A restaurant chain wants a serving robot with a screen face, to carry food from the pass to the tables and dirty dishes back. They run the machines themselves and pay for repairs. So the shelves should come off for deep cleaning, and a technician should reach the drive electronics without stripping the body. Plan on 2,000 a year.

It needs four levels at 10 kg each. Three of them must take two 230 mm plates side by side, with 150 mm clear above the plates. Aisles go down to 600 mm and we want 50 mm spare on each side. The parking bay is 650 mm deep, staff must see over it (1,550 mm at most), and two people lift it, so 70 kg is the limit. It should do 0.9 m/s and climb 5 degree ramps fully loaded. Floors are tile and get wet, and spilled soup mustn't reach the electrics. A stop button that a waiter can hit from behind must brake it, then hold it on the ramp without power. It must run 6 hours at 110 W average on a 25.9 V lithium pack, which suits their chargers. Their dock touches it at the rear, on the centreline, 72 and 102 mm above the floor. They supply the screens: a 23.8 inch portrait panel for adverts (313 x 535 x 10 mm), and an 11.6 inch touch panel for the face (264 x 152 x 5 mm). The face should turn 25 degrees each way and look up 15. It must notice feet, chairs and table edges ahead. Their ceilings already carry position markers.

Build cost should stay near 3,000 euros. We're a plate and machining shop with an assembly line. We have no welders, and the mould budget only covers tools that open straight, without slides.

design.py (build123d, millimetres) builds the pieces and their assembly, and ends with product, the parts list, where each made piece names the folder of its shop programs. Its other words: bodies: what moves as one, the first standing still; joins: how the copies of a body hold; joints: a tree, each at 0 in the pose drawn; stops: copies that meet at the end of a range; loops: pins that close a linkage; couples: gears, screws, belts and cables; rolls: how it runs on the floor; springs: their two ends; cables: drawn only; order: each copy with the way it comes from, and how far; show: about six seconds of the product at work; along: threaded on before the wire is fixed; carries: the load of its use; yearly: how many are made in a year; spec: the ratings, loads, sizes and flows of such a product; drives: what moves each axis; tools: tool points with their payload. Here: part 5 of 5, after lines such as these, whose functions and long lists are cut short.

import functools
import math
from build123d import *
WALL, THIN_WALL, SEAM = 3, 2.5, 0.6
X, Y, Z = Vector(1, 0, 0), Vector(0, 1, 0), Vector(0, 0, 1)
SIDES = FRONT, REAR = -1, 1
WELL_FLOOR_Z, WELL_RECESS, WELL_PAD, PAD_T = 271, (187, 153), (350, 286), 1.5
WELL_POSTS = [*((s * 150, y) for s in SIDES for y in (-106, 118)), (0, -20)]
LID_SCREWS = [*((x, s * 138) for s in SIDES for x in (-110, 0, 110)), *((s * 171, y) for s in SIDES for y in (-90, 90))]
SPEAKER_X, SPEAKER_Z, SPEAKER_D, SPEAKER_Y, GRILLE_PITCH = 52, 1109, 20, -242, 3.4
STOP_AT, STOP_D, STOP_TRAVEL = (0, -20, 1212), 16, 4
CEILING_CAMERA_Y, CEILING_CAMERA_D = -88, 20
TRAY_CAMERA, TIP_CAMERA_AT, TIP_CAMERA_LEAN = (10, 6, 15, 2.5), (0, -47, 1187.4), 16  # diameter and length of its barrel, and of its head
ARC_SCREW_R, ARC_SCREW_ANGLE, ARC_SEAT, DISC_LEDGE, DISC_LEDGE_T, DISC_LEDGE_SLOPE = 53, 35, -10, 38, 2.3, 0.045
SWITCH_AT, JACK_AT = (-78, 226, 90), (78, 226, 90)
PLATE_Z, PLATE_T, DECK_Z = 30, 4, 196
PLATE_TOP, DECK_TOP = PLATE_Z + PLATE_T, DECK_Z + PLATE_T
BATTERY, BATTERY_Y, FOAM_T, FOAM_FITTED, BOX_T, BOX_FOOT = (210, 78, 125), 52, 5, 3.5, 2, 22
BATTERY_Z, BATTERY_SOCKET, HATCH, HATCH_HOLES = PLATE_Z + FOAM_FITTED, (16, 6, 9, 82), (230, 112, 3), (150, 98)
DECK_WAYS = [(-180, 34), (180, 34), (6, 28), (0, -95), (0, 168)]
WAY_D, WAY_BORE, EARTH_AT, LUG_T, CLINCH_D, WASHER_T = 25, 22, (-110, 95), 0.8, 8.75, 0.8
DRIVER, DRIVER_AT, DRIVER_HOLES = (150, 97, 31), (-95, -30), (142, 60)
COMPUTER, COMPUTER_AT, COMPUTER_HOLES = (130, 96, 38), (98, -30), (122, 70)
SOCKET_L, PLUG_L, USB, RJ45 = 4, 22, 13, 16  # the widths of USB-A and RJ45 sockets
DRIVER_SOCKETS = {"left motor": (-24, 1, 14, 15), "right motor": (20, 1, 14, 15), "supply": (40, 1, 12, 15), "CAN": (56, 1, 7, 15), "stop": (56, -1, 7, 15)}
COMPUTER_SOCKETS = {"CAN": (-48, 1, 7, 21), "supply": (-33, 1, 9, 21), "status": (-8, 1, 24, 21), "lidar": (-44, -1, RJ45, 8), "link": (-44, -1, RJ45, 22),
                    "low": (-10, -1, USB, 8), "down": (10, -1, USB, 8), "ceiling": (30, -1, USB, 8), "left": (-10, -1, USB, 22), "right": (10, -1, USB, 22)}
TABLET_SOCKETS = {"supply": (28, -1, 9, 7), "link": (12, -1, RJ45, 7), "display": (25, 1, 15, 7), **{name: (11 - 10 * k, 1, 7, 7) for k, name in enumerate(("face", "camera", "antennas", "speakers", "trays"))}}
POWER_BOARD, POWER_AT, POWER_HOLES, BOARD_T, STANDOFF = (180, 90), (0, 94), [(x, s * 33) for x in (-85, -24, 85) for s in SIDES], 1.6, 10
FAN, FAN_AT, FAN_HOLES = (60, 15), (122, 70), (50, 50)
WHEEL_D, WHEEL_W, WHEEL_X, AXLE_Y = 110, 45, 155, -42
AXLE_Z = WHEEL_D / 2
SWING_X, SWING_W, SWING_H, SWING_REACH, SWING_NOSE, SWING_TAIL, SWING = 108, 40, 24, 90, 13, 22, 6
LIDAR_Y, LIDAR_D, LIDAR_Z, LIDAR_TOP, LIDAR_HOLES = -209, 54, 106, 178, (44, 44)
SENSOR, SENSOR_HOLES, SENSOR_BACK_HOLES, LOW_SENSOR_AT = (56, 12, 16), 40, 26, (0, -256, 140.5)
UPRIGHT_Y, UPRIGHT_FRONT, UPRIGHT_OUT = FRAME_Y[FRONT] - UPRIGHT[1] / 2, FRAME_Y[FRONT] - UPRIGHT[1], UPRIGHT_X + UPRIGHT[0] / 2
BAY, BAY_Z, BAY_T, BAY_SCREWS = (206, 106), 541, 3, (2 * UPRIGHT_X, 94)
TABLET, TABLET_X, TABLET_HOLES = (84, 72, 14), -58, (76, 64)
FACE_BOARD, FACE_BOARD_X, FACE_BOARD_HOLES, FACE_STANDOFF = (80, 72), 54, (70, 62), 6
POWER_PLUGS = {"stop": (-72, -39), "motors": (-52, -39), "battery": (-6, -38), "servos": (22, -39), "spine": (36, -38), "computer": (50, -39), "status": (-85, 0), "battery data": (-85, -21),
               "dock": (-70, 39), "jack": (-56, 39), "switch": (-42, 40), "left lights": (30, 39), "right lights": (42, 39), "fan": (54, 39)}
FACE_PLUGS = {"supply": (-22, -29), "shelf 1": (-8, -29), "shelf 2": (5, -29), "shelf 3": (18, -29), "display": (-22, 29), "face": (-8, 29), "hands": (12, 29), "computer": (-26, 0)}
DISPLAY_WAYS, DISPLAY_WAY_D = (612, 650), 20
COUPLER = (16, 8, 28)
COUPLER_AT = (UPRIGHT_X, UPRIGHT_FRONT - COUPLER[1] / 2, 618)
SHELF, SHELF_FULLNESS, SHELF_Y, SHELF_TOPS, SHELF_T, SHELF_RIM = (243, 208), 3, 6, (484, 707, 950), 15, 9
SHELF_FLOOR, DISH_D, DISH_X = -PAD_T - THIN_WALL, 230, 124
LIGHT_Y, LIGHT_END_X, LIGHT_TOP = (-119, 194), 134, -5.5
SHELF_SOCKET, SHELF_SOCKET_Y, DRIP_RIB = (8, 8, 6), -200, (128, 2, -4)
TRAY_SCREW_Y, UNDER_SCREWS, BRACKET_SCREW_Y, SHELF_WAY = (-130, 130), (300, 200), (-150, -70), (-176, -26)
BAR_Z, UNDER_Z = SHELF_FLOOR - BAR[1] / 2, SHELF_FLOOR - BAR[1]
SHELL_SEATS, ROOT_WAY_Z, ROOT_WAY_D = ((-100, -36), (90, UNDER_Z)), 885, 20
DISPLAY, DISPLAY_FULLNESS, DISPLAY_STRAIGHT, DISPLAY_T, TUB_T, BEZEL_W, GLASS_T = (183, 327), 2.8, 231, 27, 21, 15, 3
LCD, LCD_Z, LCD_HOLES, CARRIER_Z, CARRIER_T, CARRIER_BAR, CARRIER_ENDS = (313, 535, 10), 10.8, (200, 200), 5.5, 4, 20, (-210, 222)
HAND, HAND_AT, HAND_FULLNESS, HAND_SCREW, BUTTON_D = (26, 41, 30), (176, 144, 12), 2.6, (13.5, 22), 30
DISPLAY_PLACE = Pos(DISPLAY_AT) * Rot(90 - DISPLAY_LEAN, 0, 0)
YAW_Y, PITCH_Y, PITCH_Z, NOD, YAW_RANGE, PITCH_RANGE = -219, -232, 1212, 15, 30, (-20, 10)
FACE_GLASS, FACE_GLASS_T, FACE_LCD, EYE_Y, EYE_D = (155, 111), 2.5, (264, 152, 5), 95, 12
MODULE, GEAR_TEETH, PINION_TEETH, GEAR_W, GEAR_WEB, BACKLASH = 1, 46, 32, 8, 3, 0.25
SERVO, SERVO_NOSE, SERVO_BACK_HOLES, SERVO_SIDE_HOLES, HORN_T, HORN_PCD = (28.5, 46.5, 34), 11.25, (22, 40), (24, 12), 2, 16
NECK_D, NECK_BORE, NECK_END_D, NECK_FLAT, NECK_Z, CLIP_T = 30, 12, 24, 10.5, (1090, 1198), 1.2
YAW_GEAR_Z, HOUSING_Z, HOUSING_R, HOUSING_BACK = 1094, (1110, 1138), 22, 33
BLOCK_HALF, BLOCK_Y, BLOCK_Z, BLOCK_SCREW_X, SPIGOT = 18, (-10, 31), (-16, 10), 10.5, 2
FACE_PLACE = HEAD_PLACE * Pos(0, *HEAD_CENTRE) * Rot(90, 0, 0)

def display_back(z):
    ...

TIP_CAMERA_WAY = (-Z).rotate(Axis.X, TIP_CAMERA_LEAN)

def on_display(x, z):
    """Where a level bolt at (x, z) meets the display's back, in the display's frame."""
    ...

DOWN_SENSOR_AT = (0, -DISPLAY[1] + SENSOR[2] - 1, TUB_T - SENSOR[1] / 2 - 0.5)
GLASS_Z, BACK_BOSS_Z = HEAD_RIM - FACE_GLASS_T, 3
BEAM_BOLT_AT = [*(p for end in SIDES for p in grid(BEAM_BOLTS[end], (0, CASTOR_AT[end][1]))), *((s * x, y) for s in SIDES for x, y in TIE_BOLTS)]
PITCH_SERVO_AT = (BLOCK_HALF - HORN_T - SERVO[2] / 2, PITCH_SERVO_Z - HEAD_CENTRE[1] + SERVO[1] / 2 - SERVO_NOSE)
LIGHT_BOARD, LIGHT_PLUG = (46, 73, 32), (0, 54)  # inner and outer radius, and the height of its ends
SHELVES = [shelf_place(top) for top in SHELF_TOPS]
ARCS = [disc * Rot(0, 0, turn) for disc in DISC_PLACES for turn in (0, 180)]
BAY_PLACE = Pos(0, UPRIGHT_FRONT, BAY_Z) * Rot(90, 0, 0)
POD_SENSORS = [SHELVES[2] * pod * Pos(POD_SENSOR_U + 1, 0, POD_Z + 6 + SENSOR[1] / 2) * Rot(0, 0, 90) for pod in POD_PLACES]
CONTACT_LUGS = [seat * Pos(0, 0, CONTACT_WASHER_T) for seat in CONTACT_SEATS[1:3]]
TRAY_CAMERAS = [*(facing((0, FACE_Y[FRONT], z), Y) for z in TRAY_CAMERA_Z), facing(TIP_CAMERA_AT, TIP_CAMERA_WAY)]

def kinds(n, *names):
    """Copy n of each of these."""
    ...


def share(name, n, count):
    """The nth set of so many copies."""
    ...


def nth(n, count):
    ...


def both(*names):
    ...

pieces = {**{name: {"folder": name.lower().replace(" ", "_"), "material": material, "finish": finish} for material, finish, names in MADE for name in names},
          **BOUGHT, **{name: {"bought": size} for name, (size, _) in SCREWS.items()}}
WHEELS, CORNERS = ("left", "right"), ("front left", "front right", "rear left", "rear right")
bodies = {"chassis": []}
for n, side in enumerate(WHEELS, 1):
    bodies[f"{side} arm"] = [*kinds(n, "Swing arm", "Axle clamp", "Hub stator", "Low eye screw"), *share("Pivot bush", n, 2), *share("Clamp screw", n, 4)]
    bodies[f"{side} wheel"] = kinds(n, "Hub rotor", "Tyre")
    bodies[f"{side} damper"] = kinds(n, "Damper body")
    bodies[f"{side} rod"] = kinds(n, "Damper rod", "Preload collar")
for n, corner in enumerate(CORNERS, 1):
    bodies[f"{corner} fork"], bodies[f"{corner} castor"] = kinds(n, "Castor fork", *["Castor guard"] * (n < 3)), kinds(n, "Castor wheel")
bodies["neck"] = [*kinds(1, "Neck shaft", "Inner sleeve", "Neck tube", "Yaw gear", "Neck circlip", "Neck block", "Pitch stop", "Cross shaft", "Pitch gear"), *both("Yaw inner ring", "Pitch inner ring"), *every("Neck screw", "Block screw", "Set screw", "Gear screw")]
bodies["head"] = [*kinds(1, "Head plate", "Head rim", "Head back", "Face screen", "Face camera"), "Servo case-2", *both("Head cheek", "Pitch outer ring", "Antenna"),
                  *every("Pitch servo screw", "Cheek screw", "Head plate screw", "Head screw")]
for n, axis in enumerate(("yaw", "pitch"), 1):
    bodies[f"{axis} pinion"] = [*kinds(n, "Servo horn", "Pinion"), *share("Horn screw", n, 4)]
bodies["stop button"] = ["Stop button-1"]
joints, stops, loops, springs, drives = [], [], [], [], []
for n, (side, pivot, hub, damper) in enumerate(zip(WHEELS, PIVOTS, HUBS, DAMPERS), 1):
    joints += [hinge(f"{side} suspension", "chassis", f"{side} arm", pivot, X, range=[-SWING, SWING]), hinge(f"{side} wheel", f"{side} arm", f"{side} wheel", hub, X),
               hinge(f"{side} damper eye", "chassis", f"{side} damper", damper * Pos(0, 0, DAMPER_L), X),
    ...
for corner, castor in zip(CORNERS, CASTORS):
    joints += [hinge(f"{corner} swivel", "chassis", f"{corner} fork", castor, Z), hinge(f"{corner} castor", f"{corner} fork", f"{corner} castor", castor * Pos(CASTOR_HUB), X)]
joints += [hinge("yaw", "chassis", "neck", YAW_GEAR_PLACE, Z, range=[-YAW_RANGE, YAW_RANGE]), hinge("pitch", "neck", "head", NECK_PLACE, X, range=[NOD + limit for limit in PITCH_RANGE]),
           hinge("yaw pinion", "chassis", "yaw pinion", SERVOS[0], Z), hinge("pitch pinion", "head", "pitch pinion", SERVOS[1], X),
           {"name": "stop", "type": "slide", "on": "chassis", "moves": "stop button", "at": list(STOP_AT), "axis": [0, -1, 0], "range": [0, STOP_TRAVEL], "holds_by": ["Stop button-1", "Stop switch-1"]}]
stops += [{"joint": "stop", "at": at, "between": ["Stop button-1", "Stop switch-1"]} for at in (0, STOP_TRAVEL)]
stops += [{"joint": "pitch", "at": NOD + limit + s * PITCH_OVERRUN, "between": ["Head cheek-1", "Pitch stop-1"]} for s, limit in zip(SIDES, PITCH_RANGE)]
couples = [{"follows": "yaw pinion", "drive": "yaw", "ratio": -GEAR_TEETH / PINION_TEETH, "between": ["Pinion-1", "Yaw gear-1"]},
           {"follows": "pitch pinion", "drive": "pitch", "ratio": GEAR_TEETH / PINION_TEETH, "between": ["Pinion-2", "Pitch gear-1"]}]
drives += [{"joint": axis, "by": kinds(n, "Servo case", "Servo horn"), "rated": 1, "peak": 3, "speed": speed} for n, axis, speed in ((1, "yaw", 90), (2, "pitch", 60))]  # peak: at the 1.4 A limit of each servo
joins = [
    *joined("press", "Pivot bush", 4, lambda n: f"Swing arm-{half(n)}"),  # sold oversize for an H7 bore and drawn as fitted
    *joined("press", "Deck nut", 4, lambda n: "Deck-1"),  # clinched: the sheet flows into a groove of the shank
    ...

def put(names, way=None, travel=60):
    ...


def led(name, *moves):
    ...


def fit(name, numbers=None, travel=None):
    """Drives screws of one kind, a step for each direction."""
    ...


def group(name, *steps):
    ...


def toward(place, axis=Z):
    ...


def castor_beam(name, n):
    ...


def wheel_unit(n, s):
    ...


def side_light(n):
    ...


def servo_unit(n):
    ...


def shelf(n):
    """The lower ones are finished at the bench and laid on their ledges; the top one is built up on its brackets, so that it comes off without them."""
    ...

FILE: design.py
def hand(n):
    return [put(f"Hand back-{n}", -OUT), put(f"Hand button-{n}", OUT), put(f"Hand front-{n}", OUT), *fit("Hand screw", nth(n, 2), 50)]


OUT, FORWARD = toward(DISPLAY_PLACE), toward(FACE_PLACE)
order = [
    put("Bottom plate-1"), put(both("Post dowel", "Clevis dowel", "Clevis diamond pin"), Z), put(share("Post", 1, 6), Z), *fit("Post foot bolt"), put(share("Beam spacer", 1, len(BEAM_BOLT_AT)), Z),
    *castor_beam("Front beam", 1), *castor_beam("Rear beam", 2), put(both("Skirt tie"), Z), *fit("Beam bolt"),
    put(both("Clevis"), Z), *fit("Clevis bolt"), put(share("Clevis nut", 1, 4), Z), *wheel_unit(1, -1), *wheel_unit(2, 1),
    group("hatch", put("Battery hatch-1"), put(share("Battery pad", 1, 2), Z)), put("@hatch", -Z), *fit("Hatch screw"), put("Battery-1", Z, 200),
    group("battery box", put("Battery box-1"), put(share("Battery pad", 2, 2), -Z, 150)), put("@battery box", Z, 200), *fit("Battery screw"),
    group("lidar", put("Lidar stand-1"), put("Stereo sensor-1", -Y), *fit("Low sensor screw"), put("Lidar-1", Z), *fit("Lidar screw")), put("@lidar", Z, 150), *fit("Stand screw"),
    *side_light(1), *side_light(2),
    group("deck", put("Deck-1"), put([*share("Power standoff", 1, len(POWER_HOLES)), *share("Deck nut", 1, 4)], -Z),
          put([*share("Deck bush", 1, len(DECK_WAYS)), *share("Wing pin", 1, 4)], Z), put("@disc 1", -X), put("@disc 2", X), *fit("Disc screw"),
          put("Front slot roof-1", -Y, 300), put("Rear slot roof-1", Y, 300), put("Front slot tray-1", -Y, 300), put("Rear slot tray-1", Y, 300), *fit("Tray screw")),
    put("@deck", Z, 200), *fit("Deck bolt"), *fit("Flush deck bolt"),
    group("rear skirt", put("Rear skirt-1"), put(share("Contact sleeve", 1, 4), Y), put([*both("Charging strip"), *kinds(1, "Power switch", "Charge socket")], Y), *fit("Contact screw"),
          put(share("Contact washer", 1, 4), -Y), put(both("Contact lug"), -Y), put([*share("Contact nut", 1, 4), "Socket nut-1"], -Y), put("Rear bumper-1", Y, 250)),
    group("front skirt", put("Front skirt-1"), put("Front bumper-1", -Y, 300)),
    put("@rear skirt", Y, 300), put("@front skirt", -Y, 300), *fit("Skirt screw"), *fit("Tie screw"),
    put("Spine foot-1", Z), put("Rear post-1", Z), *fit("Frame bolt"), *fit("Foot bolt"), put(both("Upright"), Z, 150), *fit("Upright bolt"),
    put(kinds(1, "Motor driver", "Navigation computer", "Fan", "Power board", "Earth lug"), Z), *fit("Earth screw"), *fit("Driver screw"), *fit("Computer screw"), *fit("Fan screw"), *fit("Power board screw"),
    group("bay", put("Bay plate-1"), put(share("Interface standoff", 1, 4), Y), put(kinds(1, "Screen computer", "Interface board"), -Y), *fit("Tablet screw"), *fit("Interface screw")),
    put("@bay", -Y), *fit("Bay screw"), put("USB coupler-1", -Y),
    group("well", put("Well liner-1"), put(share("Lid insert", 1, len(LID_SCREWS)), Z, 200)),
    put("@well", Z, 900), put(share("Well washer", 1, len(WELL_POSTS)), Z, 100), *fit("Well screw", travel=100),
    group("lid", put("Well lid-1"), put("Lid gasket-1", -Z)), led("@lid", Z * 150, X * 500), *fit("Lid screw"),
    put(share("Shelf ledge", 1, 2), Y), put(share("Shelf ledge", 2, 2), -Y), *fit("Ledge screw"),
    group("yaw shaft", put("Neck shaft-1"), put(kinds(2, "Yaw outer ring", "Yaw inner ring"), -Z), put("Inner sleeve-1", -Z), put("Bearing sleeve-1", -Z), put(kinds(1, "Yaw outer ring", "Yaw inner ring"), -Z)),
    group("yaw bearing", put("Neck housing-1"), put(kinds(1, "Housing dowel", "Housing diamond pin"), Z), put("@yaw shaft", Z, 80)),
    servo_unit(1),
    group("camera arm", put("Neck bracket-1"), put("@yaw bearing", -Z, 240), *fit("Housing screw"), put("@servo 1", -Z, 240), *fit("Yaw servo screw"), put("Yaw gear-1", -Z, 200), put("Neck circlip-1", -Z, 200),
          put("Ceiling camera-1", Z), *fit("Camera screw"), put("Arm hood-1", Z, 200), *fit("Hood screw"), *fit("Long hood screw")),
    put("@camera arm", Z, 100), *(put(share("Bracket dowel", n, 2), X * s) for n, s in enumerate(SIDES, 1)), *fit("Bracket screw"),
    group("block", put("Neck block-1"), put("Pitch stop-1", -X)),
    group("neck", put("Neck tube-1"), put("@block", Z), *fit("Block screw"), put("Cross shaft-1", X, 80), *fit("Set screw"), put("Pitch gear-1", X), *fit("Gear screw")),
    *(group(f"cheek {n}", put(f"Head cheek-{n}"), put(kinds(n, "Pitch outer ring", "Pitch inner ring"), -X * s)) for n, s in enumerate(SIDES, 1)),
    servo_unit(2),
    group("face", put("Head rim-1"), put("Face screen-1", FORWARD), put(["Face camera-1", *both("Antenna")], -FORWARD)),
    group("head", put("Head plate-1"), put("@servo 2", -FORWARD), *fit("Pitch servo screw"), put("@cheek 1", -FORWARD), *fit("Cheek screw", (1, 2)), put("@neck", X, 120),
          put("@cheek 2", X), *fit("Cheek screw", (3, 4)), put("@face", FORWARD), *fit("Head plate screw"), put("Head back-1", -FORWARD, 200), *fit("Head screw", travel=60)),
    put("@head", Z, 100), *fit("Neck screw"),
    group("spine cover", put("Spine cover-1"), put(kinds(1, "Stop switch", "Stop button"), Y), put("Stop nut-1", -Y), put(both("Tray camera"), Y), put("Tray camera-3", TIP_CAMERA_WAY)),
    led("@spine cover", Y * 250, X * 500), *fit("Tip screw", travel=60), led("Post face-1", -Y * 50, Z * 20, X * 400),
    group("root shell", put("Top shelf shell-1"), put(share("Stereo sensor", 2, 2), Z), *fit("Pod sensor screw")),
    *(group(f"bracket {n}", put(f"Shelf bracket-{n}"), put(f"Shelf dowel-{n}", -Y)) for n in (1, 2)), put("@bracket 1", Y, 500), put("@bracket 2", Y, 500), *fit("Top shelf bolt"),
    led("Top shelf frame-1", Z * 20, Y * 500), *fit("Frame screw"),
    *shelf(2), *shelf(1), *shelf(3),
    group("front cover", put("Front cover-1"), put(both("Speaker"), Y)), put("@front cover", -Y, 300), *fit("Cover screw"),
    group("screen", put("Display carrier-1"), put("Display panel-1", OUT), *fit("Panel screw")),
    group("bezel", put("Display bezel-1"), put("Glass tape-1", OUT), put("Display glass-1", OUT)),
    group("display", put("Display tub-1"), put("Stereo sensor-2", OUT), *fit("Down sensor screw"), put("@screen", OUT), *fit("Carrier screw"), put("@bezel", OUT), *fit("Bezel screw"), *hand(1), *hand(2)),
    put("@display", -Y), *fit("Lower display bolt"), *fit("Upper display bolt"),
    put("Post cap-1", Y), *fit("Post cap screw"), put("Rear cover-1", Y, 300), *fit("Rear cover screw"),
    put(share("Screw cap", 1, 6), Y, 20), put(share("Screw cap", 2, 6), -Y, 20),
    *(led(name, Z * 45, X * 500) for name in ["Well pad-1", *share("Shelf pad", 1, 3)]),
    *(led(f"Dish-{n}", Z * 10, X * 300 * (-1) ** n) for n in range(1, 7)),
]

# ---- Electrics
# Rails
#   VFUSED     battery, 25.9 V 725 Wh, through its protection board and a 20 A fuse (16.4 A with every load at its peak). The dock strips and the charge socket
#              feed it with 4 A, through two diodes in series and a 7.5 A fuse
#   VSYS       VFUSED through a transistor switch that starts softly; the power switch carries only its gate current, 3 mA at most
#   VDRIVE     VSYS through relay K1 (30 A) and a second soft start, so that K1 closes on no load: motor driver (12 A at most) and servo converter
#   12V_BASE   5 A converter, 2.2 A used: navigation computer (which feeds the lidar, and the stereo sensors and ceiling camera by USB), fan, side lights
#   12V_SPINE  5 A converter, 3.3 A used: interface board, and from it the screen computer, both screens and the shelf lights; 5 V there for the hand keys
#   12V_SERVO  5 A converter, 2.8 A used: both neck servos (limited to 1.4 A each), on one bus from the navigation computer
# Stop, category 1
#   one contact of the stop button opens the driver's quick-stop input: it brakes the wheels and then lets their spring brakes fall in
#   the other opens the loop (20 mA at most) that holds K1, which drops 1.7 s later and takes the supply off drives and brakes; the computers stay on
#   the loop also runs through the navigation computer's enable contact, which is open while a charger is plugged in or K1 has stuck
#   without a supply the brakes hold with 6 N m together; the loaded robot needs 4.8 on a 5 degree ramp
# Loads
#   hub motors, brakes, Hall sensors and encoders: one channel and one brake output of the motor driver each (9 A peak), by a cable through the hollow axle
#   motor driver: power board, and CAN from the navigation computer
#   status lead to the navigation computer: the volts at dock, charge socket, stop loop and K1, the enable contact, and the battery's data (charge, current, temperature)
#   the deck, and with it the frame, is tied to the battery's minus by a lead to its earth screw
#   speakers, face camera, tray cameras, antennas and the video of both screens: screen computer, which is linked to the navigation computer by Ethernet
# A cable that isn't drawn core by core is a sheath round two cores or more, and is drawn without its plugs and ties
# The display's leads have 200 mm of slack, those of the top shelf 100 and of the lower ones 80, and are drawn without it
# The top shelf's lights and sensors have their plugs inside its shell

def cable(d, finish, *stages):
    """A cable through points, each on the body that was named last; its direction follows its neighbours."""
    body, stations = "chassis", []
    for stage in stages:
        if isinstance(stage, str):
            body = stage
        else:
            stations.append((body, Vector(stage)))
    ways = [(b[1] - a[1]).normalized() for a, b in zip(stations, stations[1:])]
    return {"d": d, "finish": f"{finish} rubber", "through": [[body, list(point), list((a + b).normalized())] for (body, point), a, b in zip(stations, ways[:1] + ways, ways + ways[-1:])]}


def cores(d, colours, apart, *stages):
    """Single cores that run side by side."""
    shifts = [apart * d * (k - (len(colours) - 1) / 2) for k in range(len(colours))]
    return [cable(d, colour, *(stage if isinstance(stage, str) else Vector(stage) + shift for stage in stages)) for colour, shift in zip(colours, shifts)]


def within(place, *points):
    return [(place * Pos(point)).position for point in points]


def power_plug(name, rise=24):
    """From a plug of the power board, straight up."""
    return within(Pos(*POWER_AT, DECK_Z + STANDOFF + BOARD_T), (*POWER_PLUGS[name], 0), (*POWER_PLUGS[name], rise))


def face_plug(name):
    return within(BAY_PLACE * Pos(FACE_BOARD_X, 0, FACE_STANDOFF + BOARD_T), (*FACE_PLUGS[name], 0), (*FACE_PLUGS[name], 8))


def down_way(n, dx=0, dy=0):
    x, y = DECK_WAYS[n]
    return [(x + dx, y + dy, DECK_TOP + 8), (x + dx, y + dy, DECK_Z - 6)]


def up_spine(x, top, y=UPRIGHT_Y + 4):
    """From the front of the deck up between the uprights."""
    return [(x, -150, 240), (x, -198, 262), (x, y, 320), (x, y, 400), (x, y, top)]


def lead(place, size, socket, reach):
    """From a socket of a cased unit, straight out."""
    x, side, _, z = socket
    return within(place, *((x, side * (size[1] / 2 + SOCKET_L + out), z) for out in (0, reach)))


def tablet(name):
    return lead(BAY_PLACE * Pos(TABLET_X, 0, BAY_T), TABLET, TABLET_SOCKETS[name], 12)


def from_tablet(name, x):
    """From one of its upper sockets, in between the uprights."""
    start = tablet(name)
    return [*start, ((start[1].X + x) / 2, -240, 612), (x, -235, 626), (x, -227, 642)]


def computer(name):
    return lead(Pos(*COMPUTER_AT, DECK_TOP), COMPUTER, COMPUTER_SOCKETS[name], PLUG_L)


def driver(name):
    return lead(Pos(*DRIVER_AT, DECK_TOP), DRIVER, DRIVER_SOCKETS[name], 10)


def up_neck(x, y):
    """Up the hollow neck, and on into the head."""
    return [(x, UPRIGHT_Y + y, 1040), (x, YAW_Y + y, NECK_Z[0] - 8), "neck", (x, YAW_Y + y, NECK_Z[0] + 10), (x, YAW_Y + y, PITCH_Z + BLOCK_Z[1]), "head", *within(FACE_PLACE, (x, -28, -36 - y))]


def into_display(x, way, *points):
    z = DISPLAY_WAYS[way]
    return [(x, -238, z - 18), (x, display_back(z) + 10, z - 2), (x, display_back(z), z), *within(DISPLAY_PLACE, *points)]


def into_top_shelf(s):
    """Through the spine cover and across a bracket."""
    return [(s * 3, -219, ROOT_WAY_Z - 28), (s * 3, -207, ROOT_WAY_Z), *within(SHELVES[2], (s * 4, -196, -50), (s * 16, SHELF_WAY[0] - 4, -28), (s * 40, *SHELF_WAY), (s * 60, *SHELF_WAY))]


def to_strip(n, s):
    return within(SHELVES[n - 1], (s * 186, -144, BAR_Z), (s * 221, LIGHT_Y[0] + 5, SHELF_FLOOR - 2.5))


def from_battery(dx, *on):
    """From its socket, over its box and up through the deck."""
    socket = Pos(dx, BATTERY_Y + BATTERY[1] / 2, BATTERY_Z + BATTERY_SOCKET[3])
    return [*within(socket, (0, -BATTERY_SOCKET[1], 0), (0, 6, 0), (0, 18, 14), (0, 16, 48)), (dx, 90, 177), (dx + 5, 44, 177), *down_way(2, dx)[::-1], *on]


def to_dock(name, colour, x, *end):
    return cable(3.5, colour, *power_plug(name, 18), (x * 4 - 14, 158, 236), *down_way(4, x), (x, 168, 176), (x * 2, 176, 135), *end)


def to_stop(dx):
    """Up to one of the stop button's two contacts."""
    return within(Pos(dx, 0), *up_spine(-25, 1020), (-22, -198, 1075), (-14, -168, 1116), (-8, -120, 1161), (0, -84, 1183), (0, -64, 1189), (0, -52, 1198), (0, -46, STOP_AT[2] - 7))


SUPPLY, BUS = ("red", "black"), ("red", "black", "yellow")
cables = [
    *cores(4, SUPPLY[::-1], X, *from_battery(-1, (2, 38, 244), *power_plug("battery", 28)[::-1])),
    cable(2, "grey", *from_battery(5, (-6, 36, 250), (-66, 62, 244), *power_plug("battery data", 18)[::-1])),
    *cores(4, SUPPLY, X, *power_plug("motors"), (-53, 46, 240), (-55, 38, 226), *driver("supply")[::-1]),
    cable(2.5, "green", *power_plug("motors", 14), (-76, 62, 234), (-104, 66, 220), *within(Pos(*EARTH_AT, DECK_TOP + LUG_T), (0, -20, 8), (0, -11, 0))),
    cable(3, "grey", *computer("CAN"), (28, 48, 226), (-26, 44, 222), *driver("CAN")[::-1]),
    cable(4, "black", *power_plug("computer", 24), (60, 54, 234), *computer("supply")[::-1]),
    cable(5, "grey", *power_plug("status"), (-60, 90, 250), (50, 80, 248), (88, 62, 230), *computer("status")[::-1]),
    cable(2.5, "red", *power_plug("fan", 12), (80, 130, 226), (104, 114, 210), (104, FAN_AT[1] + FAN[0] / 2, 207)),
    to_dock("dock", "red", -2, (-7, 195, 116), (-8, 222, 108), *within(CONTACT_LUGS[1], (0, -18, 14), (0, -11, LUG_T))),
    to_dock("dock", "black", 2, (0, 202, 106), (0, 220, 88), (2, 229, 78), *within(CONTACT_LUGS[0], (0, -18, 14), (0, -11, LUG_T))),
    to_dock("jack", "grey", 6, (40, 178, 112), (74, 196, 97), Vector(JACK_AT) - Y * 13),
    to_dock("switch", "grey", -6, (-44, 176, 112), (-74, 194, 97), Vector(SWITCH_AT) - Y * 17),
    cable(4, "black", *computer("lidar"), (34, -112, 218), (8, -100, 222), *down_way(3, 3), (2, -112, 150), (0, -155, 125), (0, LIDAR_Y + 28, 124)),
    cable(3, "black", *computer("low"), (76, -110, 222), (30, -116, 232), (-3, -102, 224), *down_way(3, -4), (10, -116, 146), (36, -172, 127), (39, -228, 128), (20, -243, 135), (3, -247, 140), LOW_SENSOR_AT),
    *cores(2, SUPPLY, X, *power_plug("spine"), (20, 30, 250), (14, -80, 246), *up_spine(14, 420), (24, -243, 470), (30, -255, 493), (32, -256, 507), *face_plug("supply")[::-1]),
    cable(5, "blue", *computer("link"), (44, -122, 230), (20, -136, 238), *up_spine(-14, 420)[1:], (-28, -240, 462), *tablet("link")[::-1]),
    cable(2.5, "yellow", *power_plug("stop"), (-40, 30, 252), (-20, -50, 252), (-22, -110, 248), *to_stop(-1.3)),
    cable(2.5, "yellow", *driver("stop"), (-34, -120, 226), *to_stop(1.3)),
    cable(3, "black", *computer("ceiling"), (116, -112, 226), (72, -116, 240), (30, -140, 241), *up_spine(-20, 1020)[1:], (-20, -202, 1075), (-20, -168, 1118), (-19, -131, 1152), (-18, -140, 1166), (-16, -138, 1186), (-11, -120, 1203), (-8, CEILING_CAMERA_Y - 14, 1207)),
    *cores(1.2, BUS, X, *power_plug("servos"), (24, 30, 246), (20, -80, 250), *up_spine(25, 1020), (32, -200, 1070), (41, -185, 1092), (42, -179, YAW_GEAR_Z + GEAR_W + HORN_T)),
    *cores(1.2, BUS, X, (32, -179, YAW_GEAR_Z + GEAR_W + HORN_T), (31, -185, 1091), (22, -202, 1062), (10, -214, 1056), *up_neck(2.8, 1.5)[1:], *within(FACE_PLACE, (3, 4, -33), (3, 17, -19), (3, 13, -8), (3, PITCH_SERVO_AT[1] + SERVO[1] / 2, -6))),
    cable(3, "black", *from_tablet("face", -6), *up_neck(-2.8, 1.5), *within(FACE_PLACE, (-3, 24, -32), (-3, 54, -10), (-3, 60, GLASS_Z - FACE_LCD[2]))),
    cable(2.2, "red", *face_plug("face"), (34, -246, 592), (10, -230, 630), *up_neck(0, 4), *within(FACE_PLACE, (8, 24, -34), (12, 54, -10), (12, 60, GLASS_Z - FACE_LCD[2]))),
    cable(2, "black", *from_tablet("camera", -10), *up_neck(0, -1.5), *within(FACE_PLACE, (0, 34, -27), (0, 70, 0), (0, 82, 11), (0, EYE_Y - 3, GLASS_Z - 6))),
    cable(3, "grey", *face_plug("computer"), (18, -252, 528), (10, -248, 492), (-2, -244, 481), *tablet("supply")[::-1]),
    cable(4, "black", *tablet("display"), *into_display(-4, 0, (-4, on_display(0, DISPLAY_WAYS[0]).Y, LCD_Z))[1:]),
    cable(3, "red", *face_plug("display"), (22, -248, 586), *into_display(4, 0, (4, on_display(0, DISPLAY_WAYS[0]).Y, LCD_Z))[1:]),
    cable(2.2, "black", *computer("down"), (98, -111, 226), (68, -116, 242), (30, -146, 244), *up_spine(18, 560, UPRIGHT_Y - 2)[1:], (22, -228, 598), (34, -238, 598), (46, -238, 598), Vector(COUPLER_AT) - Z * COUPLER[2] / 2),
    cable(2.2, "black", Vector(COUPLER_AT) + Z * COUPLER[2] / 2, (46, -237, 638), (28, -240, 636), (6, -244, 614), (0, -252, 609), *within(DISPLAY_PLACE, (0, -158, 1), (-8, -168, 4.25), (-9, -173, 4.25), (-20, -232, 4.25), (-10, -288, 7), DOWN_SENSOR_AT)),
    *(cable(2, "black", *from_tablet("trays", -18), *way, *within(camera, (0, 0, -TRAY_CAMERA[1] - 4), (0, 0, -TRAY_CAMERA[1]))) for camera, way in zip(TRAY_CAMERAS, (
        [], [(-16, -226, 700), (-12, -222, 815)], [(-16, -226, 700), (-16, -220, 1020), (-14, -198, 1075), (-8, -168, 1116), (6, -120, 1161), (8, -84, 1183), (7, -63, 1189.5), (5, -54, 1195)]))),
    *(cable(2, "red", *face_plug(f"shelf {n}"), (44, -249, 492), *rise, *within(SHELVES[n - 1], (0, -220, BAR_Z - 2), (0, -212, BAR_Z - 1), (0, SHELF_SOCKET_Y - SHELF_SOCKET[1] / 2, BAR_Z + 1)))
      for n, rise in ((1, [(24, -240, 476), (6, -226, 473)]), (2, [(24, -240, 476), (20, -226, 474), (20, -224, 520), (12, -222, 675)]))),
]
for n, (s, side) in enumerate(zip(SIDES, WHEELS), 1):
    start = driver(f"{side} motor") + ([(-146, 44, 224)] if s < 0 else [(-64, 40, 238), (0, 42, 254), (110, 34, 242), (164, 34, 228)])
    lights, boards = power_plug(f"{side} lights", 18), within(ARCS[2 * n - 2], (*LIGHT_PLUG, ARC_SEAT - 2 - BOARD_T)) + within(ARCS[2 * n - 1], (*LIGHT_PLUG, ARC_SEAT - 2 - BOARD_T))
    cables += [
        cable(5, "black", *start, *down_way(n - 1, -s * 3, -3), (s * 160, 20, 174), (s * 116, 0, 168), (s * 92, -2, 145), (s * 78, -4, 96), (s * 70, -16, 62), f"{side} arm", (s * 74, AXLE_Y + 6, AXLE_Z), (s * (SWING_X - SWING_W / 2), AXLE_Y, AXLE_Z)),
        *cores(1.5, SUPPLY, Y, *lights, (s * 70, 124, 242), (s * 125, 88, 238), (s * 195, 16, 222), boards[0]),
        *cores(1.5, SUPPLY, Y, *lights, (s * 70, 112, 244), (s * 150, 56, 232), *down_way(n - 1, s * 4, 3), (s * 188, 32, 168), (s * 198, 18, 134), (s * 210, 6, 117), boards[1]),
        cable(1.2, "grey", *from_tablet("antennas", -14), *up_neck(s * 3, -3), *within(FACE_PLACE, (s * 30, -8, -32), (s * 95, 0, -10), (s * 141, 0, GLASS_Z - THIN_WALL - 0.6))),
        cable(2, "red", *from_tablet("speakers", -20), (s * 17, -226, 690), (s * 17, -226, 1030), (s * 44, -222, 1080), (s * SPEAKER_X, -223, 1100), (s * SPEAKER_X, SPEAKER_Y + 8, SPEAKER_Z)),
        cable(2, "grey", *face_plug("hands"), (46, -250, 600), *into_display(s * 4, 1, (s * 12, -108, 4.25), (s * 20, -100, 4.25), (s * 60, -62, 4.25), (s * 128, 36, 4.6), (s * 160, 124, 7), (s * 172, *HAND_AT[1:]), (s * DISPLAY[0], *HAND_AT[1:]))[1:]),
        cable(3, "black", *computer(side), (84, -114, 238), (66, -120, 248), (34, -140, 248), *up_spine(s * 8, 810)[1:], *into_top_shelf(s), *within(SHELVES[2], (s * 130, -136, -27), (s * 168, -92, -30)), POD_SENSORS[n - 1].position),
        cable(2, "red", *face_plug("shelf 3"), (44, -249, 492), (24, -240, 476), (20, -226, 474), (20, -224, 520), (s * 10, -222, 820), *into_top_shelf(s), *to_strip(3, s)),
        *(cable(2, "red", *within(SHELVES[k - 1], (s * 2, SHELF_SOCKET_Y + SHELF_SOCKET[1] / 2, BAR_Z + 1), (s * 8, -191, BAR_Z), (s * 22, -198, BAR_Z), (s * 37, -202.6, BAR_Z), (s * 50, -202.7, BAR_Z), (s * 63, -202.4, BAR_Z), (s * 130, -180, BAR_Z)), *to_strip(k, s)) for k in (1, 2)),
    ]

product = {
    "name": "Restaurant serving robot",
    "yearly": 2000,
    "pieces": pieces, "bodies": bodies, "joins": joins, "joints": joints, "stops": stops, "loops": loops, "couples": couples, "springs": springs, "drives": drives, "cables": cables, "order": order,
    "rolls": {"along": [0, -1, 0], "wheels": [*([f"{side} wheel", f"Tyre-{n}"] for n, side in enumerate(WHEELS, 1)), *([f"{corner} castor", f"Castor wheel-{n}"] for n, corner in enumerate(CORNERS, 1))]},
    "tools": [*({"on": f"Shelf tray-{n}", "at": [0, SHELF_Y, top], "payload_kg": 10} for n, top in enumerate(SHELF_TOPS, 1)), {"on": "Well lid-1", "at": [0, SHELF_Y, WELL_FLOOR_Z], "payload_kg": 10}],
    "carries": [{"on": [pad], "newtons": 98} for pad in ["Well pad-1", *share("Shelf pad", 1, 3)]],
    "show": [{"move": {"roll": 500}, "seconds": 2}, {"move": {"yaw": -YAW_RANGE}, "seconds": 0.7}, {"move": {"yaw": YAW_RANGE}, "seconds": 1}, {"move": {"yaw": 0, "pitch": 25}, "seconds": 0.7},
             {"move": {"pitch": -5}, "seconds": 0.6}, {"light": True, "move": {"pitch": 0}, "seconds": 0.5}, {"move": {"roll": 0}, "seconds": 1.5}],
    "spec": {"size": [486, 555, 1399], "grams": 62000, "volts": 25.9, "watts": 110, "run_hours": 6},  # height with the head upright; mass without the dishes
}
